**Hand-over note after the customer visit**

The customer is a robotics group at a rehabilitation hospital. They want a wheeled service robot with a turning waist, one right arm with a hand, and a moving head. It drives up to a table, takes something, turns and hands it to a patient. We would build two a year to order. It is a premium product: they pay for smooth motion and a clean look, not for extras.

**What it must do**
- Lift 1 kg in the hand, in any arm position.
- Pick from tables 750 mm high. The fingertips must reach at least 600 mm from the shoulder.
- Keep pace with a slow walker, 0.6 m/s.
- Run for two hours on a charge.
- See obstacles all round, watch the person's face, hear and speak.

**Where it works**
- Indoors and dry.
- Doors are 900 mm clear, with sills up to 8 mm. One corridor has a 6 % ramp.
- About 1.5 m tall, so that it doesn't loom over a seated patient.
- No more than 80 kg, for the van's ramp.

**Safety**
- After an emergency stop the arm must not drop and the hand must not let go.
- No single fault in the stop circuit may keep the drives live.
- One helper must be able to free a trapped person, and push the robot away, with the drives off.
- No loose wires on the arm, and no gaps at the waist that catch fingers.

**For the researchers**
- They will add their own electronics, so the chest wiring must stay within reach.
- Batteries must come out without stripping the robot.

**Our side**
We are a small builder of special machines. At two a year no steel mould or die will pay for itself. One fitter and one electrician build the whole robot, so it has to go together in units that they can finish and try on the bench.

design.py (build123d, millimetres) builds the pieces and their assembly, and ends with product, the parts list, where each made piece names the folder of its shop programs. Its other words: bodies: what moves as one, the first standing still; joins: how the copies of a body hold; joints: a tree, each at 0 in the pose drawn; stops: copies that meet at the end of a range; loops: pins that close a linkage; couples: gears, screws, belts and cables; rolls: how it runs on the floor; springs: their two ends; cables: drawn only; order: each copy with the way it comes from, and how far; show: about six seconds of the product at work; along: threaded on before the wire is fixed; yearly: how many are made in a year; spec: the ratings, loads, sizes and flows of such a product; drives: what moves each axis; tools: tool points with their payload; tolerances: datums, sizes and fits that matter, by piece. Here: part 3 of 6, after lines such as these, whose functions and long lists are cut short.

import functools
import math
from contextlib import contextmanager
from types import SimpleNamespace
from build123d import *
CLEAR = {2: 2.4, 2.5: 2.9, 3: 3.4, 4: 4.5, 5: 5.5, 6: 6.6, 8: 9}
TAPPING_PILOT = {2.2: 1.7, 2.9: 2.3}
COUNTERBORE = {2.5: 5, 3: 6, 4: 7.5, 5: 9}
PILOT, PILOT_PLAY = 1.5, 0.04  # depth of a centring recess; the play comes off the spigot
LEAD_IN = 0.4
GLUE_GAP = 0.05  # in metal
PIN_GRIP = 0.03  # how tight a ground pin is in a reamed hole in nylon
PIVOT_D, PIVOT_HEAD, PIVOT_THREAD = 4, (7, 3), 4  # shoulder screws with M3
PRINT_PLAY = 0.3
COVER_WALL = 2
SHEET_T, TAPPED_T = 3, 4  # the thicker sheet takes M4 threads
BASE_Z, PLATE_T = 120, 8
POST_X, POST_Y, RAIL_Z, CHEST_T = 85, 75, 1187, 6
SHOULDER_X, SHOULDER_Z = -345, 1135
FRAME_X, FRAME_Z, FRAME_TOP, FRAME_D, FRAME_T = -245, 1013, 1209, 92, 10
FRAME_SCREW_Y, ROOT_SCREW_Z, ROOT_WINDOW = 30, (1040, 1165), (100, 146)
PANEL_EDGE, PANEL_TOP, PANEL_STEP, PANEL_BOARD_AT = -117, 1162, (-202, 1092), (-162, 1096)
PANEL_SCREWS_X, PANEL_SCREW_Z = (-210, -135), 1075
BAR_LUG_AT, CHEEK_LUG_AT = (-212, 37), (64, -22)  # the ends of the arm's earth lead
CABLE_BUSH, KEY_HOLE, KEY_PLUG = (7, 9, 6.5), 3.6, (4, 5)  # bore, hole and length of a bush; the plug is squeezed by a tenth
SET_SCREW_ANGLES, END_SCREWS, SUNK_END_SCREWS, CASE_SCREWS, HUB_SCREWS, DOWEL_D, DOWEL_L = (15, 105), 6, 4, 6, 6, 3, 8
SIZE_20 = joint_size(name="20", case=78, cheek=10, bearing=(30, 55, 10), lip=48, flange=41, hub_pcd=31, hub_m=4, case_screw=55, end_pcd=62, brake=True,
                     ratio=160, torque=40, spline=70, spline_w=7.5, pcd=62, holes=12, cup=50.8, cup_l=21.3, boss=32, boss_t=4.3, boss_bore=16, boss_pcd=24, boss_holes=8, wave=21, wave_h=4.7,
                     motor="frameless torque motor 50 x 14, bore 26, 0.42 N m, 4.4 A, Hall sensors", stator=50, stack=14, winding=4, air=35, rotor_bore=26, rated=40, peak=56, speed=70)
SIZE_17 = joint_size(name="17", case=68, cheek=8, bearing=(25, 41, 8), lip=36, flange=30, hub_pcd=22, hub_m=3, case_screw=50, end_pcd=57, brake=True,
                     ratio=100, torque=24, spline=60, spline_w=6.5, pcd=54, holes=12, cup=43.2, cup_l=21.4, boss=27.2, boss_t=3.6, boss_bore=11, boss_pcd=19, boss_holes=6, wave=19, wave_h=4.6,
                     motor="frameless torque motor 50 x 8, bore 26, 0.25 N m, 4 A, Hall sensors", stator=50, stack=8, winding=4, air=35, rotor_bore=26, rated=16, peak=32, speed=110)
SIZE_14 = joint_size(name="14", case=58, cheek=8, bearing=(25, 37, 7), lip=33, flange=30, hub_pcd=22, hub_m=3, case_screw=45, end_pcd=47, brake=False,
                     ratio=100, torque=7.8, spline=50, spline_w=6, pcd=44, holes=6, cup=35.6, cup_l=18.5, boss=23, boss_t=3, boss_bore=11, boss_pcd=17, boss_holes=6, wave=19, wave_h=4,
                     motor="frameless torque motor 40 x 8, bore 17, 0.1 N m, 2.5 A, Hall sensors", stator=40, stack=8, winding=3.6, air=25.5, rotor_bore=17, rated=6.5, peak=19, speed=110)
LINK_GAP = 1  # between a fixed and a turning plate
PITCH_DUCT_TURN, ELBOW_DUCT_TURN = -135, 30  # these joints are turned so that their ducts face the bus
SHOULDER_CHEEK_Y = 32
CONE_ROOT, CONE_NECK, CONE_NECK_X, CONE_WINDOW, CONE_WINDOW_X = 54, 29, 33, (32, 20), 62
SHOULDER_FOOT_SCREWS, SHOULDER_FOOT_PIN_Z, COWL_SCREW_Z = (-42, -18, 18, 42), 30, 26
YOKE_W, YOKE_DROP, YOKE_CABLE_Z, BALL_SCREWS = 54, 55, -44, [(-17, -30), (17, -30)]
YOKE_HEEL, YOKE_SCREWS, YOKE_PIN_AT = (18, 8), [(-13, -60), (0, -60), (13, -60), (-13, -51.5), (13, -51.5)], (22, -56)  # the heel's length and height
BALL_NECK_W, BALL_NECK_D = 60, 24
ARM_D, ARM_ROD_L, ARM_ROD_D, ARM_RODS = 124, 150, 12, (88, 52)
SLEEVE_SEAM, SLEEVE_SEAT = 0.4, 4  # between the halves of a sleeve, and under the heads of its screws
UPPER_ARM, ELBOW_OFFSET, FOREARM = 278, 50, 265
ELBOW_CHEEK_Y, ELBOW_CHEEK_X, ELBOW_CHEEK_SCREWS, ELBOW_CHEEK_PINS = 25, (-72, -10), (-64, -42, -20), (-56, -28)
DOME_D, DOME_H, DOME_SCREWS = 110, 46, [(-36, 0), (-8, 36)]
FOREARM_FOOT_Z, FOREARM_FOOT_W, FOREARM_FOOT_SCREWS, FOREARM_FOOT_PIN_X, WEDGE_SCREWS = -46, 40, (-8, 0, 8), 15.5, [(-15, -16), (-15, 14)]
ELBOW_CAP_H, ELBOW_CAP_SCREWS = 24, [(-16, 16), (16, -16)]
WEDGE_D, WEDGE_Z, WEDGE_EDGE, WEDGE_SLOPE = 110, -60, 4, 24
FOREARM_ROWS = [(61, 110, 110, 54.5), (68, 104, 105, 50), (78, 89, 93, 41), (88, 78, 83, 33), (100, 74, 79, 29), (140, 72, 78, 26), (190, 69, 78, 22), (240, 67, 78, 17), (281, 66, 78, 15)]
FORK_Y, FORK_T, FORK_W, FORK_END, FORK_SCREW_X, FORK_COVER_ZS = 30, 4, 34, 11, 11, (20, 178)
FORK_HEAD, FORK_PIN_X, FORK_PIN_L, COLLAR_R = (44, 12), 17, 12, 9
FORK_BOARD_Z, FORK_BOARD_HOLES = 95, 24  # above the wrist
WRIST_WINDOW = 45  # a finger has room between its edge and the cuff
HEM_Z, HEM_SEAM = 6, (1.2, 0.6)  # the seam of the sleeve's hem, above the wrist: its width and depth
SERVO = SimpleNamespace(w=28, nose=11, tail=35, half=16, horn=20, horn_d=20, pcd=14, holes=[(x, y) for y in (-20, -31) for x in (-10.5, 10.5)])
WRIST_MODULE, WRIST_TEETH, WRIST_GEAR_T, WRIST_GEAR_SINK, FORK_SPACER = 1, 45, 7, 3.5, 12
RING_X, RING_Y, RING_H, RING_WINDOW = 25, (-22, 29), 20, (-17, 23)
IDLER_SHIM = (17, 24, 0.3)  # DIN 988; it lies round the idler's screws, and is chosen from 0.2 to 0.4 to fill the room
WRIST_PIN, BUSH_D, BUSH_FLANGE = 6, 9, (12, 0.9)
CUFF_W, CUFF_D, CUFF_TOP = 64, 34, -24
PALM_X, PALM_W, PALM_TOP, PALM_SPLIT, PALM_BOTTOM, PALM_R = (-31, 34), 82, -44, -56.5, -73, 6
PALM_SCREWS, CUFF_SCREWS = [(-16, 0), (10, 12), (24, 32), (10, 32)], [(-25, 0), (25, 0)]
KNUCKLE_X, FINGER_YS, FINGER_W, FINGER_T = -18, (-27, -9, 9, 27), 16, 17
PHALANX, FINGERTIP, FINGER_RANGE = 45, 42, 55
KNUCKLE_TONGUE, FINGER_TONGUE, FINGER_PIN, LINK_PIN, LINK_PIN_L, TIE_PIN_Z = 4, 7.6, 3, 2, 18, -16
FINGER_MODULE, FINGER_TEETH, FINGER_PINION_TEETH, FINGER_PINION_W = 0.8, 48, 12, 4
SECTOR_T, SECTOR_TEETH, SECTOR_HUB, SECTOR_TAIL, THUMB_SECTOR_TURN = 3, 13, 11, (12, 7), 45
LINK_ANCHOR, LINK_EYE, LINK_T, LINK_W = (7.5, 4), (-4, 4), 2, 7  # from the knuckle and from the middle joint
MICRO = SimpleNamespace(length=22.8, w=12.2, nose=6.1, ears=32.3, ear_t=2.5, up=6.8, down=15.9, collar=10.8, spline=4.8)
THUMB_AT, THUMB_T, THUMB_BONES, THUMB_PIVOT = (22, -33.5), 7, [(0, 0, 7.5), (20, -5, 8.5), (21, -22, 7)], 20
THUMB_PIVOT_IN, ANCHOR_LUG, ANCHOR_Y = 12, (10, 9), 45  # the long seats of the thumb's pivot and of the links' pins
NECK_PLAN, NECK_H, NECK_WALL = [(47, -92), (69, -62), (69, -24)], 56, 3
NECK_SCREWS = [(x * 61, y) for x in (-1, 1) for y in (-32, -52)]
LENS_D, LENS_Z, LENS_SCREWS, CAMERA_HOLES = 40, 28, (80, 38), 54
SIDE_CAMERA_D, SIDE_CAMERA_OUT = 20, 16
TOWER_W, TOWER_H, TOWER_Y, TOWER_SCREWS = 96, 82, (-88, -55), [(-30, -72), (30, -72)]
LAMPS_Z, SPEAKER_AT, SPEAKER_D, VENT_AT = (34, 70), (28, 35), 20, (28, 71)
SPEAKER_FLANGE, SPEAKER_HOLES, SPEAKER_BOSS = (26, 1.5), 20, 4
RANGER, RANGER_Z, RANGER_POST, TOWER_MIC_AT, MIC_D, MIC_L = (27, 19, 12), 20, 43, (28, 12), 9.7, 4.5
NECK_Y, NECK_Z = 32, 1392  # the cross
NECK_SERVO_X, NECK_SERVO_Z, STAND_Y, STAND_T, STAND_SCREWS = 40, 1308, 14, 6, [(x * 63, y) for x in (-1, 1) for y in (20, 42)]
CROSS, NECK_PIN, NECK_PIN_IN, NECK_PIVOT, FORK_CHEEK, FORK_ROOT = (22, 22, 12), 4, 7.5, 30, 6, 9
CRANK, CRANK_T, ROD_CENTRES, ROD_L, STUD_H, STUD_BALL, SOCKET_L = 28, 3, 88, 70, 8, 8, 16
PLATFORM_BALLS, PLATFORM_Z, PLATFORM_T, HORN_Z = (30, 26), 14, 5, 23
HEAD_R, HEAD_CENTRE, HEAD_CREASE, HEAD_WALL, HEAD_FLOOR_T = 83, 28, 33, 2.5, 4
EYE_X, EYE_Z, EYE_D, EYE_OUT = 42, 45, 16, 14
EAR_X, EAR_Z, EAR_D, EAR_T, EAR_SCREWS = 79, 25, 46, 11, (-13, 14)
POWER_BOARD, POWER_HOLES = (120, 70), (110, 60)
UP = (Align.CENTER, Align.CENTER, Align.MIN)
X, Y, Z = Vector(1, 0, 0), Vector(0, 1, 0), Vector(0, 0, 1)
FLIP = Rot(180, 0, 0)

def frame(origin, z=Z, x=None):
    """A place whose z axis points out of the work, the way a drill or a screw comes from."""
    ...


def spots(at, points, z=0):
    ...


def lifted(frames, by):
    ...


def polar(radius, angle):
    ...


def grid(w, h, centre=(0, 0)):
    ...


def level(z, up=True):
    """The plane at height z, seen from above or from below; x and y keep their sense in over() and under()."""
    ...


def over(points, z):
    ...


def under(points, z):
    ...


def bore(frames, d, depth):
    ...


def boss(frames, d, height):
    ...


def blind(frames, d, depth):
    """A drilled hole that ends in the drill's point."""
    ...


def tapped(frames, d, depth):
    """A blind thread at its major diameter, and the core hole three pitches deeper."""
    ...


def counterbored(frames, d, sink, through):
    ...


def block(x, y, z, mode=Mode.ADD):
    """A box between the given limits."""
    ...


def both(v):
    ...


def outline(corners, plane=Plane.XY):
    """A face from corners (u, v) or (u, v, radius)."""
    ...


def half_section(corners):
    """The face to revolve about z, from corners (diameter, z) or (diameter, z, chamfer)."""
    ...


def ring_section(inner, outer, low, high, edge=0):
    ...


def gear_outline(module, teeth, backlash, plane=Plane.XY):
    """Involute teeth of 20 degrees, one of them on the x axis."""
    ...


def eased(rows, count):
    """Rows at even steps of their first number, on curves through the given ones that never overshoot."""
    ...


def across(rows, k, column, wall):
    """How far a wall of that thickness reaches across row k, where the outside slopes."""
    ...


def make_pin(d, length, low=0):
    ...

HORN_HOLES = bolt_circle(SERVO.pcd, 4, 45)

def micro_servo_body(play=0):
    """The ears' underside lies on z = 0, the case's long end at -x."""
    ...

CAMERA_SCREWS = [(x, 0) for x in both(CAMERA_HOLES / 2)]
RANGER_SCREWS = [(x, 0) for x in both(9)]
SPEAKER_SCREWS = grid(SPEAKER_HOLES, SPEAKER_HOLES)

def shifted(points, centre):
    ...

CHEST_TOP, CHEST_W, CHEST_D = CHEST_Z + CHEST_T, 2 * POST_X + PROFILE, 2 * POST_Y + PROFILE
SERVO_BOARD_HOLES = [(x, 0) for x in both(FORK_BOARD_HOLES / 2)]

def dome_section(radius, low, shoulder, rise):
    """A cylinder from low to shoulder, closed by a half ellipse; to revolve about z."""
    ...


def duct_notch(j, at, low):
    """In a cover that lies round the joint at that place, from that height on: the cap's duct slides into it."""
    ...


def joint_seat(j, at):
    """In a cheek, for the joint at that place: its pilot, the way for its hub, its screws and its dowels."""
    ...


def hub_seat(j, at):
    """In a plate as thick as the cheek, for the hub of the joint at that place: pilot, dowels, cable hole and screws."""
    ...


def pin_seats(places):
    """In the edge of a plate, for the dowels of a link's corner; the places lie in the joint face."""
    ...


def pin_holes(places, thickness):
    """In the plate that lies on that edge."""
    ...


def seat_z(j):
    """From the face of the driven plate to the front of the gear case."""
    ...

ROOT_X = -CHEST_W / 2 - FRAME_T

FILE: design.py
A1 = frame((FRAME_X + SIZE_20.cheek - PILOT, 0, SHOULDER_Z), X, Z) * Rot(0, 0, PITCH_DUCT_TURN)
BAR_ZS = (FRAME_Z + FRAME_T / 2, FRAME_TOP - FRAME_T / 2)
BAR_SCREWS = [(y, z) for y in both(FRAME_SCREW_Y) for z in BAR_ZS]
ROOT_SCREWS = [frame((ROOT_X, y, z), -X) for y in both(POST_Y) for z in ROOT_SCREW_Z]
PANEL_SCREWS = [(x, BAR_ZS[0]) for x in PANEL_SCREWS_X] + [(FRAME_X + FRAME_T / 2, PANEL_SCREW_Z)]
BAR_LUG = frame((*BAR_LUG_AT, FRAME_Z), -Z, Y)
PANEL_FACE = frame((0, -FRAME_D / 2 - SHEET_T, 0), -Y)
PANEL_BOARD = PANEL_FACE * Pos(*PANEL_BOARD_AT, 0) * Rot(0, 0, 90)


def make_root_plate():
    with BuildPart() as plate:
        with BuildSketch(Plane.YZ.offset(ROOT_X)):
            with Locations((0, (FRAME_Z + FRAME_TOP) / 2)):
                RectangleRounded(CHEST_D, FRAME_TOP - FRAME_Z, 5)
                RectangleRounded(*ROOT_WINDOW, 15, mode=Mode.SUBTRACT)
        extrude(amount=FRAME_T)
        bore(ROOT_SCREWS, CLEAR[6], FRAME_T)
        counterbored([frame((ROOT_X + FRAME_T, y, z), X) for y, z in BAR_SCREWS], 4, 4.2, FRAME_T)
    return plate.part


def make_frame_bar():
    ends = (FRAME_X + FRAME_T, ROOT_X)
    with BuildPart() as bar:
        with BuildSketch():
            with Locations((sum(ends) / 2, 0)):
                Rectangle(ends[1] - ends[0], FRAME_D)
                RectangleRounded(ends[1] - ends[0] - 44, FRAME_D - 40, 12, mode=Mode.SUBTRACT)
        extrude(amount=FRAME_T / 2, both=True)
        tapped([frame((x, y, 0), way) for x, way in zip(ends, (-X, X)) for y in both(FRAME_SCREW_Y)], 4, 12)
        tapped([frame((x, -FRAME_D / 2, 0), -Y) for x in PANEL_SCREWS_X], 3, 7)
        bore(over([BAR_LUG_AT], FRAME_T / 2), 5, FRAME_T)
    return bar.part


def make_shoulder_plate():
    with BuildPart() as plate:
        with BuildSketch(Plane.YZ.offset(FRAME_X)):
            with Locations((0, (FRAME_Z + FRAME_TOP) / 2)):
                RectangleRounded(FRAME_D, FRAME_TOP - FRAME_Z, 2)
        extrude(amount=FRAME_T)
        joint_seat(SIZE_20, A1)
        counterbored([frame((FRAME_X, y, z), -X) for y, z in BAR_SCREWS], 4, 4.2, FRAME_T)
        bore([frame((FRAME_X, 0, FRAME_Z + 44), -X)], 44, FRAME_T)
        tapped([frame((FRAME_X + FRAME_T / 2, -FRAME_D / 2, PANEL_SCREW_Z), -Y)], 3, 7)
    return plate.part


def make_board_panel():
    x, z = PANEL_STEP
    with BuildPart() as panel:
        extrude(outline([(FRAME_X, FRAME_Z, 2), (PANEL_EDGE, FRAME_Z, 2), (PANEL_EDGE, PANEL_TOP, 2), (x, PANEL_TOP, 2), (x, z, 5), (FRAME_X, z, 2)], Plane(PANEL_FACE)), SHEET_T, dir=Y)
        bore(spots(PANEL_FACE, PANEL_SCREWS), CLEAR[3], SHEET_T)
        bore(spots(PANEL_BOARD, grid(*POWER_HOLES)), 3, SHEET_T)
    return panel.part


# The shoulder link and the yoke lie round the shoulder's centre.
SHOULDER = Pos(SHOULDER_X, 0, SHOULDER_Z)
FOOT_X = FRAME_X - LINK_GAP - SHOULDER_X
CHEEK_FRONT = -SHOULDER_CHEEK_Y - SIZE_20.cheek
A2 = frame((0, -SHOULDER_CHEEK_Y - PILOT, 0), Y, -X)
SHOULDER_CHEEK_SCREWS = [frame((FOOT_X - FRAME_T / 2, CHEEK_FRONT, z), -Y) for z in SHOULDER_FOOT_SCREWS]
SHOULDER_PINS = [frame((FOOT_X - FRAME_T / 2, -SHOULDER_CHEEK_Y, z), -Y) for z in both(SHOULDER_FOOT_PIN_Z)]
CHEEK_LUG = frame((CHEEK_LUG_AT[0], CHEEK_FRONT, CHEEK_LUG_AT[1]), -Y, -Z)
COWL_SCREWS = [frame((FOOT_X - FRAME_T / 2, SHOULDER_CHEEK_Y, z), Y) for z in both(COWL_SCREW_Z)]


def make_shoulder_foot():
    with BuildPart() as foot:
        y, z = SHOULDER_CHEEK_Y, CONE_ROOT - 4
        extrude(outline([(-y, -z), (y, -z, 16), (y, z, 16), (-y, z)], Plane.YZ.offset(FOOT_X)), FRAME_T, dir=-X)
        hub_seat(SIZE_20, SHOULDER.inverse() * A1)
        tapped(lifted(SHOULDER_CHEEK_SCREWS, -SIZE_20.cheek), 5, 12)
        pin_seats(SHOULDER_PINS)
        tapped(COWL_SCREWS, 3, 7)
    return foot.part


def lobe(radius, corners, plane, blend=6):
    """A disc round a joint with an arm on it; where they meet, the inside corners are round."""
    with BuildSketch(plane) as sketch:
        Circle(radius)
        add(outline(corners))
        meet = [v for v in sketch.vertices() if abs(math.hypot(v.X, v.Y) - radius) < 1e-4 and {e.geom_type for e in sketch.edges() if v in e.vertices()} == {GeomType.LINE, GeomType.CIRCLE}]
        if blend:
            fillet(meet, blend)
    return sketch.sketch


def make_shoulder_cheek():
    neck = CONE_NECK - 0.4 * (CONE_NECK_X - 20)
    with BuildPart() as cheek:
        extrude(lobe(SIZE_20.case / 2 + 1, [(20, -neck), (FOOT_X - FRAME_T, -CONE_ROOT, 10), (FOOT_X, -CONE_ROOT, 2), (FOOT_X, CONE_ROOT, 2), (FOOT_X - FRAME_T, CONE_ROOT, 10), (20, neck)], Plane.XZ.offset(SHOULDER_CHEEK_Y)), SIZE_20.cheek, dir=-Y)
        joint_seat(SIZE_20, A2)
        bore(SHOULDER_CHEEK_SCREWS, CLEAR[5], SIZE_20.cheek)
        pin_holes(SHOULDER_PINS, SIZE_20.cheek)
        bore([CHEEK_LUG], 5, SIZE_20.cheek)
        with BuildSketch(Plane.XZ):
            with Locations((CONE_WINDOW_X, 0)):
                SlotOverall(*CONE_WINDOW)
        extrude(amount=-CHEEK_FRONT, mode=Mode.SUBTRACT)
    return cheek.part


def make_shoulder_cowl():
    """It closes the shoulder link behind its cheek, from the foot to the barrel; its wall thickens toward the free end."""
    def section(x, half, back, wall):
        front = -SHOULDER_CHEEK_Y + (PRINT_PLAY if not wall else -2)
        return outline([(front, wall - half), (back - wall, wall - half, 18.3 - wall), (back - wall, half - wall, 18.3 - wall), (front, half - wall)], Plane.YZ.offset(x))
    back, root = SHOULDER_CHEEK_Y + COVER_WALL, CONE_ROOT - 4 + PRINT_PLAY + COVER_WALL
    with BuildPart() as cowl:
        for wall, mode in ((0, Mode.ADD), (COVER_WALL, Mode.SUBTRACT)):
            loft([section(FOOT_X + wall, root, back, wall), section(FOOT_X - FRAME_T - 1, root, back, wall), section(20 - wall, CONE_NECK - 6, back - 6, 2 * wall)], ruled=True, mode=mode)
        bore([A2 * level(100)], SIZE_20.case + 1, 110)
        split(bisect_by=Plane.YZ.offset(CONE_NECK_X), keep=Keep.TOP)
        bore(lifted(COWL_SCREWS, COVER_WALL), CLEAR[3], COVER_WALL)
        duct_notch(SIZE_20, A2, SHOULDER_CHEEK_Y)
    return cowl.part


YOKE_Y = CHEEK_FRONT - LINK_GAP
YOKE_FRONT, YOKE_BOTTOM = YOKE_Y - FRAME_T, -YOKE_DROP - FRAME_T
A3 = frame((0, 0, YOKE_BOTTOM - seat_z(SIZE_20)), -Z)
YOKE_FACE = frame((0, YOKE_FRONT, 0), -Y)
YOKE_FOOT_SCREWS = spots(YOKE_FACE, YOKE_SCREWS)
YOKE_PINS = spots(YOKE_FACE, [(x, YOKE_PIN_AT[1]) for x in both(YOKE_PIN_AT[0])], -FRAME_T)


def make_yoke_cheek():
    with BuildPart() as cheek:
        with BuildSketch(Plane.XZ.offset(-YOKE_Y)):
            Circle(YOKE_W / 2)
            Rectangle(YOKE_W, -YOKE_BOTTOM, align=(Align.CENTER, Align.MAX))
        extrude(amount=FRAME_T)
        hub_seat(SIZE_20, A2)
        counterbored(YOKE_FOOT_SCREWS, 4, 4.2, FRAME_T)
        pin_holes(YOKE_PINS, FRAME_T)
        bore(spots(YOKE_FACE, [(0, YOKE_CABLE_Z)]), CABLE_BUSH[1], FRAME_T)
        bore(spots(YOKE_FACE, BALL_SCREWS), 3, FRAME_T)
    return cheek.part


def make_yoke_foot():
    """Its heel takes a second row of screws: the corner stays shut up to 75 N m."""
    with BuildPart() as foot:
        with BuildSketch(Plane.XY.offset(YOKE_BOTTOM)):
            Circle(YOKE_W / 2)
            Rectangle(YOKE_W, -YOKE_Y, align=(Align.CENTER, Align.MAX))
        extrude(amount=FRAME_T)
        block(both(YOKE_W / 2), (YOKE_Y, YOKE_Y + YOKE_HEEL[0]), (-YOKE_DROP, YOKE_HEEL[1] - YOKE_DROP))
        hub_seat(SIZE_20, A3)
        tapped(lifted(YOKE_FOOT_SCREWS, -FRAME_T), 4, 12)
        pin_seats(YOKE_PINS)
    return foot.part


def make_shoulder_ball():
    def skin(wall, mode):
        radius, half, deep, past = SIZE_20.case / 2 - wall, BALL_NECK_W / 2 - wall, BALL_NECK_D - wall, bool(wall)
        with BuildPart() as body:
            with Locations((0, YOKE_Y, 0)):
                Sphere(radius, rotation=(90, 0, 0))
            extrude(outline([(-half, YOKE_Y + 1), (-half, YOKE_Y - deep, 13 - wall), (half, YOKE_Y - deep, 13 - wall), (half, YOKE_Y + 1)]), -YOKE_BOTTOM + past, dir=-Z)
            split(bisect_by=Plane.XZ.offset(-YOKE_Y - past / 2), keep=Keep.TOP)
        add(body.part, mode=mode)
    screws = spots(YOKE_FACE, BALL_SCREWS)
    with BuildPart() as ball:
        skin(0, Mode.ADD)
        skin(COVER_WALL, Mode.SUBTRACT)
        boss(lifted(screws, BALL_NECK_D - FRAME_T - 1), 9.5, BALL_NECK_D - FRAME_T - 1)
        bore(lifted(screws, 30), COUNTERBORE[3] + 0.2, 26)
        bore(lifted(screws, 4), CLEAR[3], 4)
    return ball.part


UPPER_PLATE_Z = YOKE_BOTTOM - LINK_GAP - FRAME_T
LOWER_PLATE_Z = UPPER_PLATE_Z - ARM_ROD_L
DOME_Z, SLEEVE_BORE = LOWER_PLATE_Z - PLATE_T, ARM_D - 2 * COVER_WALL
ELBOW = Pos(ELBOW_OFFSET, 0, -UPPER_ARM)
ELBOW_TOP = DOME_Z + UPPER_ARM
ELBOW_TOP_SCREWS = [(x, -ELBOW_CHEEK_Y - PLATE_T / 2) for x in ELBOW_CHEEK_SCREWS]
ELBOW_TOP_PINS = [(x, -ELBOW_CHEEK_Y - PLATE_T / 2) for x in ELBOW_CHEEK_PINS]


def make_upper_plate():
    top, spigot = UPPER_PLATE_Z + FRAME_T, SLEEVE_BORE - 2 * PRINT_PLAY
    with BuildPart() as plate:
        revolve(half_section([(0, UPPER_PLATE_Z), (spigot, UPPER_PLATE_Z, LEAD_IN), (spigot, top - 3), (ARM_D, top - 3), (ARM_D, top, 1), (0, top)]), Axis.Z)
        joint_seat(SIZE_20, A3)
        counterbored(over(grid(*ARM_RODS), top), 5, 5.2, FRAME_T)
    return plate.part

def make_lower_plate():
    spigot = SLEEVE_BORE - 2 * PRINT_PLAY
    with BuildPart() as plate:
        revolve(half_section([(0, DOME_Z), (ARM_D, DOME_Z, 1), (ARM_D, DOME_Z + 3), (spigot, DOME_Z + 3), (spigot, LOWER_PLATE_Z, LEAD_IN), (0, LOWER_PLATE_Z)]), Axis.Z)
        counterbored(under(grid(*ARM_RODS), DOME_Z), 5, 5.2, PLATE_T)
        bore(over(shifted(ELBOW_TOP_SCREWS, (ELBOW_OFFSET, 0)), LOWER_PLATE_Z), CLEAR[4], PLATE_T)
        pin_holes(over(shifted(ELBOW_TOP_PINS, (ELBOW_OFFSET, 0)), DOME_Z), PLATE_T)
        bore(over(DOME_SCREWS, LOWER_PLATE_Z), CLEAR[3], PLATE_T)
        bore([level(LOWER_PLATE_Z)], 40, PLATE_T)
    return plate.part


def make_arm_rod():
    with BuildPart() as rod:
        add(make_pin(ARM_ROD_D, ARM_ROD_L))
        tapped([level(ARM_ROD_L), level(0, False)], 5, 14)
        bore([frame((0, ARM_ROD_D, ARM_ROD_L / 2), Y)], 3, 2 * ARM_ROD_D)
    return rod.part


SLEEVE_SCREWS = [frame((x, -(ARM_RODS[1] + ARM_ROD_D) / 2 - SLEEVE_SEAT, LOWER_PLATE_Z + ARM_ROD_L / 2), -Y) for x in both(ARM_RODS[0] / 2)]


def make_arm_sleeve():
    """The front or the back half; it lies on the rims of the two plates, and is screwed to two rods."""
    low, high = DOME_Z + 3, UPPER_PLATE_Z + FRAME_T - 3.2
    with BuildPart() as sleeve:
        revolve(ring_section(SLEEVE_BORE, ARM_D, low, high, 0.4), Axis.Z)
        with BuildPart():
            boss(lifted(SLEEVE_SCREWS, 15), 9.5, 15 + SLEEVE_SEAT + 1)
            with Locations(level(low)):
                Cylinder(ARM_D / 2 - 1, high - low, align=UP, mode=Mode.INTERSECT)
            bore(over(grid(*ARM_RODS), high), ARM_ROD_D + 0.04, high - low)
        bore(lifted(SLEEVE_SCREWS, 20), COUNTERBORE[3] + 0.2, 20)
        bore(SLEEVE_SCREWS, CLEAR[3], SLEEVE_SEAT + 2)
        split(bisect_by=Plane.XZ.offset(SLEEVE_SEAM / 2), keep=Keep.TOP)
    return sleeve.part


# The elbow's pieces lie round the elbow's centre.
A4 = frame((0, -ELBOW_CHEEK_Y - PILOT, 0), Y) * Rot(0, 0, ELBOW_DUCT_TURN)
ELBOW_R = SIZE_17.case / 2 + 1
ELBOW_FRONT = -ELBOW_CHEEK_Y - PLATE_T
CRANK_Y = ELBOW_FRONT - LINK_GAP
CRANK_FACE = frame((0, CRANK_Y - PLATE_T, 0), -Y)
FOREARM_FOOT_LOW = FOREARM_FOOT_Z - PLATE_T
A5 = frame((-ELBOW_OFFSET, 0, FOREARM_FOOT_LOW - seat_z(SIZE_14)), -Z, Y)
FOREARM_CHEEK_SCREWS = spots(CRANK_FACE, [(x - ELBOW_OFFSET, FOREARM_FOOT_Z - PLATE_T / 2) for x in FOREARM_FOOT_SCREWS])
FOREARM_PINS = spots(CRANK_FACE, [(x - ELBOW_OFFSET, FOREARM_FOOT_Z - PLATE_T / 2) for x in both(FOREARM_FOOT_PIN_X)], -PLATE_T)


def make_elbow_cheek():
    left, right = ELBOW_CHEEK_X
    with BuildPart() as cheek:
        extrude(lobe(ELBOW_R, [(right, 0), (right, ELBOW_TOP), (left, ELBOW_TOP), (left, ELBOW_TOP - 14, 10), (-20, -12)], Plane.XZ.offset(ELBOW_CHEEK_Y)), PLATE_T, dir=-Y)
        joint_seat(SIZE_17, A4)
        tapped(over(ELBOW_TOP_SCREWS, ELBOW_TOP), 4, 9.5)
        pin_seats(over(ELBOW_TOP_PINS, ELBOW_TOP))
    return cheek.part


def make_elbow_dome():
    top = frame((-ELBOW_OFFSET, 0, ELBOW_TOP), -Z)
    screws = over(shifted(DOME_SCREWS, (-ELBOW_OFFSET, 0)), ELBOW_TOP)
    def skin(wall):
        with BuildPart() as body:
            revolve(dome_section(DOME_D / 2 - wall, -wall, 6, DOME_H - 6 - wall), Axis.Z)
        return body.part.moved(top)
    with BuildPart() as dome:
        add(skin(0))
        bore([A4 * level(110)], 2 * ELBOW_R + 2, 160)
        with BuildPart(mode=Mode.SUBTRACT):
            add(skin(COVER_WALL))
            bore([A4 * level(110)], 2 * (ELBOW_R + COVER_WALL) + 2, 160)
            bore(screws, 8, DOME_H)
        block((ELBOW_CHEEK_X[0] - 0.5, ELBOW_R), (ELBOW_FRONT - 0.5, 0.5 - ELBOW_CHEEK_Y), (-20, ELBOW_TOP), Mode.SUBTRACT)
        bore(screws, TAPPING_PILOT[2.9], 10)
        duct_notch(SIZE_17, A4, ELBOW_CHEEK_Y)
    return dome.part


def make_forearm_cheek():
    left, right = -ELBOW_OFFSET - FOREARM_FOOT_W / 2, -ELBOW_OFFSET + FOREARM_FOOT_W / 2
    with BuildPart() as cheek:
        extrude(lobe(ELBOW_R, [(-20, -12), (left, FOREARM_FOOT_Z + 1, 3), (left, FOREARM_FOOT_LOW), (right, FOREARM_FOOT_LOW, 3), (0, -24)], Plane.XZ.offset(-CRANK_Y)), PLATE_T, dir=-Y)
        hub_seat(SIZE_17, A4)
        bore(FOREARM_CHEEK_SCREWS, CLEAR[4], PLATE_T)
        pin_holes(FOREARM_PINS, PLATE_T)
        bore(spots(CRANK_FACE, ELBOW_CAP_SCREWS), 3, PLATE_T)
        with BuildSketch(Plane(CRANK_FACE)):
            with Locations(polar(38, 225)):
                SlotOverall(36, 8, rotation=45)  # the cable lies in it
        extrude(amount=-PLATE_T, mode=Mode.SUBTRACT)
    return cheek.part


def make_forearm_foot():
    half = FOREARM_FOOT_W / 2
    with BuildPart() as foot:
        extrude(outline(shifted_corners([(-half, CRANK_Y), (half, CRANK_Y), (half, half, 4), (-half, half, 4)], -ELBOW_OFFSET), Plane.XY.offset(FOREARM_FOOT_LOW)), PLATE_T, dir=Z)
        hub_seat(SIZE_14, A5)
        tapped(lifted(FOREARM_CHEEK_SCREWS, -PLATE_T), 4, 9.5)
        pin_seats(FOREARM_PINS)
        bore(over(shifted(WEDGE_SCREWS, (-ELBOW_OFFSET, 0)), FOREARM_FOOT_Z), 3, PLATE_T)
    return foot.part


def shifted_corners(corners, by):
    return [(c[0] + by, *c[1:]) for c in corners]


def make_elbow_cap():
    screws = spots(CRANK_FACE, ELBOW_CAP_SCREWS)
    def skin(wall):
        with BuildPart() as body:
            revolve(dome_section(ELBOW_R - wall, -wall, 1, ELBOW_CAP_H - 1 - wall), Axis.Z)
        return body.part.moved(CRANK_FACE)
    with BuildPart() as cap:
        add(skin(0))
        with BuildPart(mode=Mode.SUBTRACT):
            add(skin(COVER_WALL))
            bore(lifted(screws, ELBOW_CAP_H), 9.5, ELBOW_CAP_H + 5)
        bore(lifted(screws, ELBOW_CAP_H), COUNTERBORE[3] + 0.2, ELBOW_CAP_H - 4)
        bore(lifted(screws, 4), CLEAR[3], 4)
    return cap.part


def make_elbow_wedge():
    """The sloped face under the elbow."""
    screws = over(shifted(WEDGE_SCREWS, (-ELBOW_OFFSET, 0)), FOREARM_FOOT_Z)
    def skin(wall):
        with BuildPart() as body:
            with Locations((-ELBOW_OFFSET, 0, WEDGE_Z - wall)):
                Cylinder(WEDGE_D / 2 - wall, WEDGE_D, align=UP)
            slope = Plane((-ELBOW_OFFSET - WEDGE_D / 2, 0, WEDGE_Z + WEDGE_EDGE), z_dir=Z.rotate(Axis.Y, -WEDGE_SLOPE))
            split(bisect_by=slope.offset(-wall), keep=Keep.BOTTOM)
            bore([A4 * level(110)], 2 * (ELBOW_R + wall) + 2, 160)
            if wall:
                bore(lifted(screws, 20), 9, 20)
        return body.part
    with BuildPart() as wedge:
        add(skin(0))
        add(skin(COVER_WALL), mode=Mode.SUBTRACT)
        block((-ELBOW_OFFSET - FOREARM_FOOT_W / 2 - 0.5, ELBOW_R), (CRANK_Y - PLATE_T - 0.5, CRANK_Y + 0.5), (WEDGE_Z, 0), Mode.SUBTRACT)
        bore(lifted(screws, 20), COUNTERBORE[3] + 0.2, 17)
        bore(lifted(screws, 3), CLEAR[3], 3)
    return wedge.part


# The forearm, the wrist and the hand lie round the wrist's centre.
WRIST = Pos(-ELBOW_OFFSET, 0, -FOREARM)
A5_IN_FOREARM = WRIST.inverse() * A5
COLLAR_LOW = A5_IN_FOREARM.position.Z - PILOT
COLLAR_SCREW_Z = COLLAR_LOW + (PLATE_T + PILOT) / 2
WRIST_GEARS = WRIST_MODULE * WRIST_TEETH
A6_SERVO = frame((0, RING_Y[0] + SERVO.horn, WRIST_GEARS), -Y, -X)
A7_SERVO = frame((0, 0, 0), X, Y)


def fork_face(side):
    """The outer face of the front (-1) or the back (1) plate of the forearm."""
    return frame((0, side * (FORK_Y + FORK_T), 0), side * Y, -side * X)


FORK_SCREWS, FORK_PINS = ([(x, COLLAR_SCREW_Z) for x in both(at)] for at in (FORK_SCREW_X, FORK_PIN_X))
FORK_SERVO_SCREWS = [(x, WRIST_GEARS - y) for x, y in SERVO.holes]
FORK_COVER_SCREWS = [(0, z) for z in FORK_COVER_ZS]


def make_forearm_collar():
    with BuildPart() as collar:
        with BuildSketch(Plane.XY.offset(COLLAR_LOW)):
            RectangleRounded(2 * FORK_Y + 2, 2 * FORK_Y, COLLAR_R)
        extrude(amount=PLATE_T)
        joint_seat(SIZE_14, A5_IN_FOREARM)
        tapped([f for side in (-1, 1) for f in spots(fork_face(side), FORK_SCREWS, -FORK_T)], 3, 7)
        blind([f for side in (-1, 1) for f in spots(fork_face(side), FORK_PINS, -FORK_T)], DOWEL_D - 0.02, FORK_PIN_L - FORK_T + 1)
    return collar.part


def make_fork_plate():
    """The same plate in front and behind; the servo ties the two together. Two dowels in its head take the bending: 15 N m are 220 N on each."""
    face, top, (head, head_h) = fork_face(1), COLLAR_LOW + PLATE_T, FORK_HEAD
    half = [(FORK_END, -FORK_END, FORK_END - 0.5), (FORK_END, 8, 20), (FORK_W / 2, 24, 20), (FORK_W / 2, top - 2 * head_h, 10), (head / 2, top - head_h, 10), (head / 2, top, 2)]
    with BuildPart() as plate:
        with BuildSketch(Plane(face)):
            add(outline(half + [(-x, z, r) for x, z, r in reversed(half)]))
        extrude(amount=-FORK_T)
        bore([face], BUSH_D, FORK_T)
        bore(spots(face, FORK_SCREWS), CLEAR[3], FORK_T)
        bore(spots(face, FORK_PINS), DOWEL_D + 0.01, FORK_T)
        bore(spots(face, FORK_SERVO_SCREWS), CLEAR[2.5], FORK_T)
        bore(spots(face, FORK_COVER_SCREWS + shifted(SERVO_BOARD_HOLES, (0, FORK_BOARD_Z))), 3, FORK_T)
    return plate.part


def forearm_body(wall):
    rows = eased(FOREARM_ROWS, 23)
    sections = []
    for k, (down, w, d, r) in enumerate(rows):
        inward = (across(rows, k, 1, wall) + wall) / 2
        past = bool(wall) * ((k == 0) - (k == len(rows) - 1))
        with BuildSketch(Plane.XY.offset(FOREARM - down + past)) as section:
            RectangleRounded(w - 2 * inward + past * (k == 0), d - 2 * inward + past * (k == 0), r - inward)
        sections.append(section.face().moved(Pos(0, 0, FOREARM - down + past)).outer_wire())
    return Solid.make_loft(sections)


FOREARM_COVER_SCREWS = spots(fork_face(-1), FORK_COVER_SCREWS, SLEEVE_SEAT)


def make_forearm_cover():
    """The front or the back half."""
    with BuildPart() as cover:
        add(forearm_body(0))
        with BuildPart(mode=Mode.SUBTRACT):
            add(forearm_body(COVER_WALL))
            bore(lifted(FOREARM_COVER_SCREWS, 20), 10, 20 + SLEEVE_SEAT)
        with BuildPart(mode=Mode.SUBTRACT):
            block(both(WEDGE_D), both(WEDGE_D), (HEM_Z, HEM_Z + HEM_SEAM[0]))
            add(forearm_body(HEM_SEAM[1]), mode=Mode.SUBTRACT)
        extrude(outline([(-FORK_Y, -40), (FORK_Y, -40), (FORK_Y, WRIST_WINDOW, 6), (-FORK_Y, WRIST_WINDOW, 6)], Plane.YZ), 50, both=True, mode=Mode.SUBTRACT)
        bore(lifted(FOREARM_COVER_SCREWS, 20), COUNTERBORE[3] + 0.2, 20)
        bore(FOREARM_COVER_SCREWS, CLEAR[3], SLEEVE_SEAT)
        split(bisect_by=Plane.XZ.offset(SLEEVE_SEAM / 2), keep=Keep.TOP)
    return cover.part


def make_bush(length):
    flange, thickness = BUSH_FLANGE
    with BuildPart() as bush:
        revolve(half_section([(WRIST_PIN + 0.03, -thickness), (flange, -thickness), (flange, 0), (BUSH_D - GLUE_GAP, 0), (BUSH_D - GLUE_GAP, length, 0.3), (WRIST_PIN + 0.03, length, 0.3)]), Axis.Z)
    return bush.part


def make_wrist_bush():
    return make_bush(FORK_T)


WRIST_BACKLASH = 0.06


def make_wrist_gear():
    with BuildPart() as gear:
        extrude(gear_outline(WRIST_MODULE, WRIST_TEETH, WRIST_BACKLASH), WRIST_GEAR_T)
        Hole(WRIST_PIN / 2 + 0.05)
        counterbored(over(HORN_HOLES, WRIST_GEAR_T), 2.5, WRIST_GEAR_SINK, WRIST_GEAR_T)
    return gear.part


def make_wrist_guard():
    """A wall round both gears, against the front fork plate. Its two eyes lie on the spacers between that plate and the servo."""
    inside, eyes = WRIST_MODULE * (WRIST_TEETH / 2 + 1) + 0.7, FORK_SERVO_SCREWS[2:]
    face = Plane.XZ.offset(FORK_Y - 0.1)
    with BuildPart() as guard:
        with BuildSketch(face):
            with Locations((0, WRIST_GEARS / 2)):
                SlotCenterToCenter(WRIST_GEARS, 2 * (inside + COVER_WALL), rotation=90)
            with Locations(*[(x, z - 3) for x, z in eyes]):
                SlotCenterToCenter(6, 8, rotation=90)
            with Locations((0, 0), (0, WRIST_GEARS)):
                Circle(inside, mode=Mode.SUBTRACT)
        extrude(amount=0.5 - FORK_Y - RING_Y[0])
        boss([frame((x, 0.1 - FORK_Y, z), -Y) for x, z in eyes], 8, FORK_SPACER - 0.2)
        bore([frame((x, -FORK_Y, z), -Y) for x, z in eyes], 5.2, FORK_SPACER)
    return guard.part


RING_GEAR = frame((0, RING_Y[0], 0), -Y, Z)
RING_SIDES = [frame((side * RING_X, 0, 0), side * X) for side in (-1, 1)]


def make_wrist_ring():
    """It seats on the servo's horn. The idler's side has room for the scatter of the servo's length, which a shim takes up."""
    with BuildPart() as ring:
        with BuildSketch():
            with Locations((0, sum(RING_Y) / 2)):
                RectangleRounded(2 * RING_X, RING_Y[1] - RING_Y[0], 6)
            with Locations((-IDLER_SHIM[2] / 2, sum(RING_WINDOW) / 2)):
                RectangleRounded(2 * SERVO.horn + IDLER_SHIM[2], RING_WINDOW[1] - RING_WINDOW[0], 3.5, mode=Mode.SUBTRACT)
        extrude(amount=RING_H / 2, both=True)
        bore([RING_GEAR, frame((0, RING_Y[1], 0), Y)], WRIST_PIN - 0.02, 8)
        bore(spots(RING_GEAR, HORN_HOLES), 2.5, 8)
        bore([f for side in RING_SIDES for f in spots(side, HORN_HOLES)], CLEAR[2.5], 8)
    return ring.part


CUFF_SERVO_SCREWS = [frame((side * (SERVO.half + 6), x, y), side * X) for side in (-1, 1) for x, y in SERVO.holes[2:]]
CUFF_PALM_SCREWS = over(CUFF_SCREWS, PALM_TOP + 5)


def make_cuff():
    with BuildPart() as cuff:
        with BuildSketch(Plane.XY.offset(PALM_TOP)):
            RectangleRounded(CUFF_W, CUFF_D, 7)
        extrude(amount=CUFF_TOP - PALM_TOP)
        fillet(cuff.edges().group_by(Axis.Z)[-1], 2)
        block(both(SERVO.half + 0.05), both(SERVO.w / 2 + 0.2), (-SERVO.tail - 0.2, 0), Mode.SUBTRACT)
        bore(lifted(CUFF_SERVO_SCREWS, 20), COUNTERBORE[2.5], 20)
        bore(CUFF_SERVO_SCREWS, CLEAR[2.5], 6)
        bore(CUFF_PALM_SCREWS, CLEAR[3], 5)
        bore(lifted(CUFF_PALM_SCREWS, 20), 6, 20)
        block(both(6), (-5, CUFF_D), (PALM_TOP, PALM_TOP + 6), Mode.SUBTRACT)  # way for the leads
        block(both(6), both(5), (PALM_TOP, 0), Mode.SUBTRACT)
    return cuff.part


# ================================================================ hand
KNUCKLE_Z = PALM_SPLIT - FINGER_MODULE * (FINGER_TEETH + FINGER_PINION_TEETH) / 2
HAND_HALF = FINGER_YS[-1] + FINGER_W / 2
LINK_Y = HAND_HALF + PRINT_PLAY
PALM_INSIDE = LINK_Y + LINK_T + PRINT_PLAY
EARS_Y = HAND_HALF - FINGER_PINION_W - 0.4 - MICRO.collar
FINGER_SERVOS = [frame((KNUCKLE_X, side * EARS_Y, PALM_SPLIT), side * Y, -X) for side in (-1, 1)]
THUMB_SERVO = frame((THUMB_AT[0], THUMB_AT[1] + MICRO.collar + 0.4, PALM_SPLIT), -Y, X)
ANCHOR = (KNUCKLE_X + LINK_ANCHOR[0], KNUCKLE_Z + LINK_ANCHOR[1])
FINGER_BACKLASH, SECTOR_R = 0.1, FINGER_MODULE * (FINGER_TEETH / 2 + 1)
THUMB_ROOT = Pos(*THUMB_AT, KNUCKLE_Z)
THUMB_SEAT = THUMB_ROOT * frame((0, THUMB_PIVOT - THUMB_PIVOT_IN - THUMB_T - 0.2, 0), -Y)
THUMB_BOSS = THUMB_PIVOT_IN + PIVOT_THREAD


def along_y(x, z, y):
    return frame((x, y, z), Y)


@functools.cache
def palm_body():
    """Both halves of the palm as one, with the beds of the three servos. At the rated grip the pins press on their seats with 10 MPa at most, and with 29 at a stall."""
    pinion, inner = FINGER_MODULE * (FINGER_PINION_TEETH + 2) + 0.8, EARS_Y + MICRO.collar
    thumb_wall = THUMB_ROOT * frame((0, 0.4, 0), Y)
    with BuildPart() as palm:
        with BuildSketch(Plane.XY.offset(PALM_BOTTOM)):
            with Locations((sum(PALM_X) / 2, 0)):
                RectangleRounded(PALM_X[1] - PALM_X[0], PALM_W, PALM_R)
        extrude(amount=PALM_TOP - PALM_BOTTOM)
        fillet(palm.edges().group_by(Axis.Z)[-1] + palm.edges().group_by(Axis.Z)[0], 3)
        bore([along_y(KNUCKLE_X, KNUCKLE_Z, PALM_INSIDE)], FINGER_T + 1.6, 2 * PALM_INSIDE)
        for y in FINGER_YS:
            with BuildSketch(Plane.XZ.offset(-y)):
                with Locations((KNUCKLE_X, KNUCKLE_Z + 4)):
                    SlotCenterToCenter(8, 13, rotation=90)
            extrude(amount=KNUCKLE_TONGUE / 2, both=True)
        for side in (-1, 1):
            with BuildSketch(Plane(frame((ANCHOR[0], side * PALM_INSIDE, ANCHOR[1] + ANCHOR_LUG[0] / 2), side * Y))):
                SlotCenterToCenter(*ANCHOR_LUG, rotation=90)
            extrude(amount=ANCHOR_Y - PALM_INSIDE)
            bore([frame((ANCHOR[0], side * ANCHOR_Y, ANCHOR[1]), side * Y)], FINGER_PIN - PIN_GRIP, ANCHOR_Y - PALM_INSIDE)
            bore([frame((KNUCKLE_X, side * PALM_INSIDE, KNUCKLE_Z), side * Y)], 2 * SECTOR_R + 0.8, PALM_INSIDE - inner - 0.8)
            bore([frame((KNUCKLE_X, side * PALM_INSIDE, PALM_SPLIT), side * Y)], pinion, PALM_INSIDE - inner)
        bore([along_y(KNUCKLE_X, KNUCKLE_Z, HAND_HALF)], FINGER_PIN - PIN_GRIP, 2 * HAND_HALF)
        for at in (*FINGER_SERVOS, THUMB_SERVO):
            add(micro_servo_body(0.1).moved(at), mode=Mode.SUBTRACT)
        with BuildSketch(Plane(THUMB_SEAT)):
            with Locations((0, 5)):
                SlotCenterToCenter(10, 13, rotation=90)
        extrude(amount=-THUMB_BOSS)
        bore([THUMB_SEAT], PIVOT_D, THUMB_BOSS)  # for the screw's shoulder, and behind it an insert M3
        bore([THUMB_SEAT * FLIP], 2 * SECTOR_R + 0.8, THUMB_SEAT.position.Y - THUMB_AT[1] + FINGER_PINION_W + 0.4)  # room for the thumb's gears
        bore([THUMB_SEAT * FLIP], 2 * SECTOR_R - 4, 20)
        bore([thumb_wall * Pos(0, KNUCKLE_Z - PALM_SPLIT)], pinion, FINGER_PINION_W + 0.8)
        block((-12, 18), both(7), (PALM_SPLIT - 4, PALM_TOP - 3), Mode.SUBTRACT)  # room for the leads
        block(both(6), both(5), (PALM_SPLIT, PALM_TOP), Mode.SUBTRACT)
    return palm.part


PALM_BACK_SCREWS = over(PALM_SCREWS, PALM_SPLIT + 6)


def make_palm_back():
    with BuildPart() as back:
        add(palm_body())
        split(bisect_by=Plane.XY.offset(PALM_SPLIT), keep=Keep.TOP)
        bore(PALM_BACK_SCREWS, CLEAR[2], 6)
        bore(lifted(PALM_BACK_SCREWS, 20), 4.8, 20)
        bore(over(CUFF_SCREWS, PALM_TOP), TAPPING_PILOT[2.9], 9)
    return back.part


def make_knuckle_block():
    with BuildPart() as knuckles:
        add(palm_body())
        split(bisect_by=Plane.XY.offset(PALM_SPLIT), keep=Keep.BOTTOM)
        bore(over(PALM_SCREWS, PALM_SPLIT), TAPPING_PILOT[2.2], 8)
    return knuckles.part


def sector_outline(play=0):
    """A fan from the first tooth's gap to the last one's, a hub, and a tail that lies in the finger."""
    step = 360 / FINGER_TEETH
    with BuildSketch() as sketch:
        Circle(SECTOR_R + play)
        Polygon((0, 0), *[polar(2 * SECTOR_R, step * (0.5 + k * SECTOR_TEETH / 2)) for k in range(3)], align=None, mode=Mode.INTERSECT)
        Circle(SECTOR_HUB / 2)
        with Locations((0, -SECTOR_TAIL[0] / 2)):
            SlotCenterToCenter(*SECTOR_TAIL, rotation=90)
        if play:
            offset(amount=play, kind=Kind.INTERSECTION)
    return sketch.sketch


def make_sector_blank():
    with BuildPart() as blank:
        extrude(sector_outline(), SECTOR_T, dir=Z)
        bore([level(SECTOR_T)], PIVOT_D + 0.2, SECTOR_T)
    return blank.part


def make_finger_sector():
    with BuildPart() as sector:
        add(make_sector_blank())
        extrude(gear_outline(FINGER_MODULE, FINGER_TEETH, FINGER_BACKLASH), SECTOR_T, mode=Mode.INTERSECT)
    return sector.part


def finger_sector(side):
    """Where the sector lies in the outer side of a phalanx."""
    return frame((0, side * (FINGER_W - SECTOR_T) / 2 + SECTOR_T / 2, 0), -Y)


def sector_pocket(at):
    extrude(sector_outline(0.1).moved(at), SECTOR_T, dir=direction(at), mode=Mode.SUBTRACT)


def phalanx(side):
    """It hangs from the knuckle's pin, and its end is a tongue for the fingertip. The two outer ones carry a sector in their outer side."""
    half, shoulder = FINGER_T / 2, half_gap() - PHALANX
    with BuildPart() as bone:
        with BuildSketch(Plane.XY.offset(shoulder)):
            RectangleRounded(FINGER_T, FINGER_W, 4.5)
        extrude(amount=-shoulder - 2)
        with BuildSketch(Plane.XZ):
            Circle(half - 0.3)
        extrude(amount=FINGER_W / 2, both=True)
        with BuildSketch(Plane.XZ):
            with Locations((0, 5 - PHALANX)):
                SlotCenterToCenter(10, 2 * half - 2, rotation=90)
            with Locations((-2.5, 6.5 - PHALANX)):
                Rectangle(10, 20, align=(Align.MAX, Align.MAX), mode=Mode.SUBTRACT)  # the link's pin swings here
            with Locations((0, -PHALANX)):
                Circle(math.hypot(*LINK_EYE) - LINK_PIN / 2 - 0.4)
        extrude(amount=FINGER_TONGUE / 2, both=True)
        block(both(20), both(KNUCKLE_TONGUE / 2 + 0.25), (-8, 20), Mode.SUBTRACT)
        bore([along_y(0, 0, FINGER_W)], FINGER_PIN + 0.2, 2 * FINGER_W)
        bore([along_y(0, -PHALANX, FINGER_W)], FINGER_PIN - PIN_GRIP, 2 * FINGER_W)
        if side:
            sector_pocket(finger_sector(side))
    return bone.part


def make_phalanx():
    return phalanx(0)


def make_index_phalanx():
    return phalanx(-1)


def make_little_phalanx():
    return phalanx(1)


def half_gap():
    return FINGER_T / 2 + 0.4


def make_fingertip():
    with BuildPart() as tip:
        with BuildSketch(Plane.XZ):
            Circle(FINGER_T / 2 - 0.5)
        extrude(amount=FINGER_W / 2, both=True)
        with BuildPart():
            with BuildSketch():
                RectangleRounded(FINGER_T - 1.1, FINGER_W - 0.1, 3)
            with BuildSketch(Plane.XY.offset(-FINGERTIP)):
                RectangleRounded(FINGER_T - 2.5, FINGER_W - 1.5, 6.8)
            end = loft(ruled=True)
            fillet(end.edges().group_by(Axis.Z)[0], 6)
        block(both(20), both(FINGER_TONGUE / 2 + 0.25), (-half_gap(), 20), Mode.SUBTRACT)
        bore([along_y(0, 0, FINGER_W)], FINGER_PIN + 0.2, 2 * FINGER_W)
        bore([along_y(*LINK_EYE, FINGER_W)], LINK_PIN - PIN_GRIP, 2 * FINGER_W)
        bore([along_y(0, TIE_PIN_Z, FINGER_W)], FINGER_PIN - PIN_GRIP, 2 * FINGER_W)
    return tip.part


LINK_L = math.dist(LINK_ANCHOR, (LINK_EYE[0], LINK_EYE[1] - PHALANX))


def make_finger_link():
    with BuildPart() as link:
        with BuildSketch():
            with Locations((LINK_L / 2, 0)):
                SlotCenterToCenter(LINK_L, LINK_W)
        extrude(amount=LINK_T / 2, both=True)
        bore(over([(0, 0)], LINK_T), FINGER_PIN + 0.2, 2 * LINK_T)
        bore(over([(LINK_L, 0)], LINK_T), LINK_PIN + 0.2, 2 * LINK_T)
    return link.part


THUMB_SECTOR = frame((0, 0, 0), -Y) * Rot(0, 0, THUMB_SECTOR_TURN)


def make_thumb():
    """Its root turns on a shoulder screw at the origin, and covers its sector; toward its tip it leans back to meet the index finger."""
    (_, _, root), (x1, z1, r1), (x2, z2, r2) = THUMB_BONES
    joint, tip = Vector(x1, 1, z1), Vector(x2, 5, z2)
    with BuildPart() as thumb:
        with BuildSketch(Plane.XZ):
            Circle(SECTOR_R - 2.5)
            Polygon((0, 0), *[polar(2 * SECTOR_R, angle) for angle in (-30, 45, 100, 155)], align=None, mode=Mode.INTERSECT)
            for end in ((x1, z1), polar(SECTOR_TAIL[0], THUMB_SECTOR_TURN - 90)):
                SlotCenterPoint((end[0] / 2, end[1] / 2), end, 2 * root)
        extrude(amount=THUMB_T)
        with Locations(frame(joint, (tip - joint).normalized())):
            Sphere(r1)
            Cone(r1 - 0.4, r2 - 0.2, (tip - joint).length, align=UP)
        with Locations(frame(tip, (tip - joint).normalized())):
            Sphere(r2)
        sector_pocket(THUMB_SECTOR)
        bore([frame((0, -THUMB_T, 0), -Y)], PIVOT_D + 0.2, THUMB_T)
    return thumb.part


# ================================================================ neck and head
# The neck block and the sensor tower stand on z = 0.
NECK_FRONT = NECK_PLAN[0][1]
NECK_FACE = frame((0, NECK_FRONT, LENS_Z), -Y)


def side_camera(side):
    """On the inside of a slanted face of the neck block, looking out."""
    a, b = (Vector(side * x, y, LENS_Z) for x, y in NECK_PLAN[:2])
    out = (b - a).cross(Z).normalized() * side
    return frame((a + b) / 2 - out * NECK_WALL, out, Z)


def make_neck_block():
    plan = [*NECK_PLAN, *[(-x, y) for x, y in reversed(NECK_PLAN)]]
    with BuildPart() as body:
        extrude(outline(plan), NECK_H, dir=Z)
        offset(amount=-NECK_WALL, openings=[body.faces().sort_by(Axis.Z)[0], body.faces().sort_by(Axis.Y)[-1]], kind=Kind.INTERSECTION)
        for x, y in NECK_SCREWS:
            block((x - math.copysign(4, x), math.copysign(NECK_PLAN[1][0] - 1, x)), (y - 4, y + 4), (0, 12))
        bore(under(NECK_SCREWS, 0), TAPPING_PILOT[2.9], 10)
        bore([NECK_FACE], LENS_D + 2, NECK_WALL)
        bore(spots(NECK_FACE, grid(*LENS_SCREWS)), CLEAR[3], NECK_WALL)
        bore(spots(NECK_FACE * level(-NECK_WALL, False), CAMERA_SCREWS), 4, 1)  # over the tips of the camera's screws
        bore(lifted([side_camera(-1), side_camera(1)], NECK_WALL), SIDE_CAMERA_D, NECK_WALL)
        bore(over(TOWER_SCREWS, NECK_H), CLEAR[3], NECK_WALL)
    return body.part


def make_camera_plate():
    with BuildPart() as plate:
        with BuildSketch():
            RectangleRounded(LENS_SCREWS[0] + 9, LENS_SCREWS[1] + 10, 3)
            Circle(LENS_D / 2, mode=Mode.SUBTRACT)
        extrude(amount=SHEET_T)
        bore(over(grid(*LENS_SCREWS) + CAMERA_SCREWS, SHEET_T), 3, SHEET_T)
    return plate.part


TOWER_PANEL = frame((0, TOWER_Y[1] - NECK_WALL, 0), -Y)
SPEAKER_SEAT = TOWER_PANEL * Pos(*SPEAKER_AT, SPEAKER_BOSS)
RANGER_AT = frame((0, TOWER_Y[0] + 16, TOWER_H + RANGER_Z), -Y)
TOWER_MIC = frame((TOWER_MIC_AT[0], TOWER_Y[0] + 10, TOWER_H + TOWER_MIC_AT[1]), -Y)
LAMP_RIB = 4


def make_sensor_tower():
    """Open toward the front; lamps and loudspeaker sit in its back wall, the range sensor and a microphone on its top."""
    ranger_y = RANGER_AT.position.Y
    with BuildPart() as tower:
        block(both(TOWER_W / 2), TOWER_Y, (0, TOWER_H))
        block(both(TOWER_W / 2 - 4), (TOWER_Y[0], TOWER_Y[1] - NECK_WALL), (NECK_WALL, TOWER_H - 6), Mode.SUBTRACT)
        block(both(10), (TOWER_Y[1] - NECK_WALL - LAMP_RIB, TOWER_Y[1]), (20, TOWER_H))
        bore(spots(TOWER_PANEL, [(0, z) for z in LAMPS_Z], LAMP_RIB), 10.1, NECK_WALL + LAMP_RIB)
        with BuildSketch(Plane(SPEAKER_SEAT)):
            RectangleRounded(SPEAKER_FLANGE[0], SPEAKER_FLANGE[0], 3)
        extrude(amount=-SPEAKER_BOSS)
        bore([SPEAKER_SEAT], SPEAKER_D - 1.6, NECK_WALL + SPEAKER_BOSS)
        bore(spots(SPEAKER_SEAT, SPEAKER_SCREWS), TAPPING_PILOT[2.2], NECK_WALL + SPEAKER_BOSS)
        for x in (-9, 0, 9):
            block((VENT_AT[0] + x - 2.5, VENT_AT[0] + x + 2.5), TOWER_Y, (VENT_AT[1] - 4, VENT_AT[1] + 4), Mode.SUBTRACT)
        boss(over(TOWER_SCREWS, 10), 8, 8)
        bore(under(TOWER_SCREWS, 0), TAPPING_PILOT[2.9], 8.5)
        extrude(outline([(-RANGER[0] / 2, TOWER_H), (RANGER[0] / 2, TOWER_H), (RANGER[0] / 2, TOWER_H + RANGER_POST, 6), (-RANGER[0] / 2, TOWER_H + RANGER_POST, 6)], Plane.XZ.offset(-ranger_y)), 4, dir=Y)
        bore(spots(RANGER_AT, RANGER_SCREWS), CLEAR[3], 4)
        with BuildSketch(Plane(TOWER_MIC)):
            Circle(8)
            Rectangle(16, TOWER_MIC_AT[1], align=(Align.CENTER, Align.MAX))
        extrude(amount=-7)
        bore([TOWER_MIC], MIC_D + 0.1, MIC_L)
        bore([TOWER_MIC], 6, 7)
    return tower.part


# The stand lies in the robot's own axes.
NECK = Pos(0, NECK_Y, NECK_Z)
NECK_SERVOS = [frame((x, STAND_Y + SERVO.half, NECK_SERVO_Z), Y, -X) for x in both(NECK_SERVO_X)]
STAND_FORK = CROSS[0] / 2 + PRINT_PLAY


def make_neck_stand():
    wide, wall, foot = NECK_SERVO_X + SERVO.w / 2 + 2, (STAND_Y - STAND_T, STAND_Y), CHEST_TOP + STAND_T
    outer, crotch = STAND_FORK + FORK_CHEEK, NECK_Z - 26
    with BuildPart() as stand:
        block(both(STAND_SCREWS[-1][0] + 6), (wall[0], NECK_Y + 18), (CHEST_TOP, foot))
        extrude(outline([(-wide, CHEST_TOP), (wide, CHEST_TOP), (wide, NECK_SERVO_Z - 12, 5), (-wide, NECK_SERVO_Z - 12, 5)], Plane.XZ.offset(-wall[1])), STAND_T, dir=-Y)
        extrude(outline([(wall[0], CHEST_TOP), (NECK_Y + 18, CHEST_TOP), (NECK_Y + 12, NECK_SERVO_Z), (NECK_Y + FORK_ROOT, crotch), (NECK_Y + FORK_CHEEK - 0.5, NECK_Z + FORK_CHEEK, FORK_CHEEK - 0.5),
                         (NECK_Y - FORK_CHEEK + 0.5, NECK_Z + FORK_CHEEK, FORK_CHEEK - 0.5), (NECK_Y - FORK_ROOT, crotch), (wall[0], NECK_SERVO_Z - 12)], Plane.YZ), outer, both=True)
        block(both(STAND_FORK), (0, 100), (crotch, NECK_Z + 10), Mode.SUBTRACT)
        block(both(STAND_FORK), (STAND_Y + 6, 100), (foot, NECK_SERVO_Z - 14), Mode.SUBTRACT)
        bore([NECK * frame((outer, 0, 0), X)], NECK_PIN + 0.2, 2 * outer)
        bore(over(STAND_SCREWS, foot), CLEAR[4], STAND_T)
        for at in NECK_SERVOS:
            bore(spots(at, SERVO.holes, -SERVO.half), CLEAR[2.5], STAND_T)
    return stand.part


def make_neck_cross():
    with BuildPart() as cross:
        with BuildSketch():
            RectangleRounded(*CROSS[:2], 2)
        extrude(amount=CROSS[2] / 2, both=True)
        bore([frame((CROSS[0] / 2, 0, 0), X)], NECK_PIN - 0.02, CROSS[0])  # right through, so that a punch drives the pins out
        bore([frame((0, CROSS[1] / 2, 0), Y)], PIVOT_D + 0.03, CROSS[1])
    return cross.part

PLATFORM_FORK = CROSS[1] / 2 + PRINT_PLAY
PLATFORM_STUDS = [frame((x, PLATFORM_BALLS[1] - STUD_H, 0), Y) for x in both(PLATFORM_BALLS[0])]
ROLL_SEAT = frame((0, -PLATFORM_FORK, 0), Y)


def make_neck_platform():
    """It rocks on the cross, is worked by the two rods, and holds the horn of the head's servo."""
    top, back, x, r = PLATFORM_Z + PLATFORM_T, PLATFORM_BALLS[1] - STUD_H, PLATFORM_BALLS[0], FORK_CHEEK
    arm = [(r, -r, r - 0.1), (r, 9, 3), (x - 5, 9, 3), (x - 5, -5, 4.9), (x + 5, -5, 4.9), (x + 5, top, 10)]
    with BuildPart() as platform:
        extrude(outline([*arm, *[(-u, *rest) for u, *rest in reversed(arm)]], Plane.XZ.offset(-back)), back - PLATFORM_FORK, dir=-Y)
        extrude(outline([(-r, top), (-r, -r, r - 0.1), (r, -r, r - 0.1), (r, top)], Plane.XZ.offset(back)), back - PLATFORM_FORK, dir=Y)
        block(both(SERVO.horn_d / 2), both(back), (PLATFORM_Z, top))
        boss([level(HORN_Z)], SERVO.horn_d - 0.5, HORN_Z - top)
        bore([frame((0, back, 0), Y)], PIVOT_D + 0.1, back - PLATFORM_FORK)
        counterbored(under(HORN_HOLES, PLATFORM_Z), 2.5, 2, HORN_Z - PLATFORM_Z)
        bore([*PLATFORM_STUDS, ROLL_SEAT], 4, back - PLATFORM_FORK)  # for inserts M3
    return platform.part


def make_neck_crank():
    with BuildPart() as crank:
        extrude(lobe(SERVO.horn_d / 2 + 1, [(0, -7), (CRANK + 6, -5.5, 5), (CRANK + 6, 5.5, 5), (0, 7)], Plane.XY), CRANK_T, dir=Z)
        bore(over(HORN_HOLES, CRANK_T), CLEAR[2.5], CRANK_T)
        bore(over([(CRANK, 0)], CRANK_T), 3, CRANK_T)
    return crank.part


# The head lies round the cross.
HEAD_SERVO = frame((0, 0, HORN_Z + SERVO.horn), -Z)
HEAD_FLOOR = HORN_Z + SERVO.horn - SERVO.half
EARS = [frame((side * EAR_X, 0, EAR_Z), side * X, side * Y) for side in (-1, 1)]
EYE_SEAT = 50
EYES = [frame((x, -EYE_SEAT, EYE_Z), -Y) for x in both(EYE_X)]


def skull(centre, wall):
    with Locations((0, 0, centre)):
        Sphere(HEAD_R - wall, rotation=(0, 0, 90))


def ear_seats(depth):
    boss(EARS, EAR_D - 4, depth)
    bore(lifted(EARS, 10), 60, 10)
    bore([f for ear in EARS for f in spots(ear, [(0, v) for v in EAR_SCREWS])], TAPPING_PILOT[2.9], 12)
    bore(EARS, 7, 27)  # for the microphone's leads
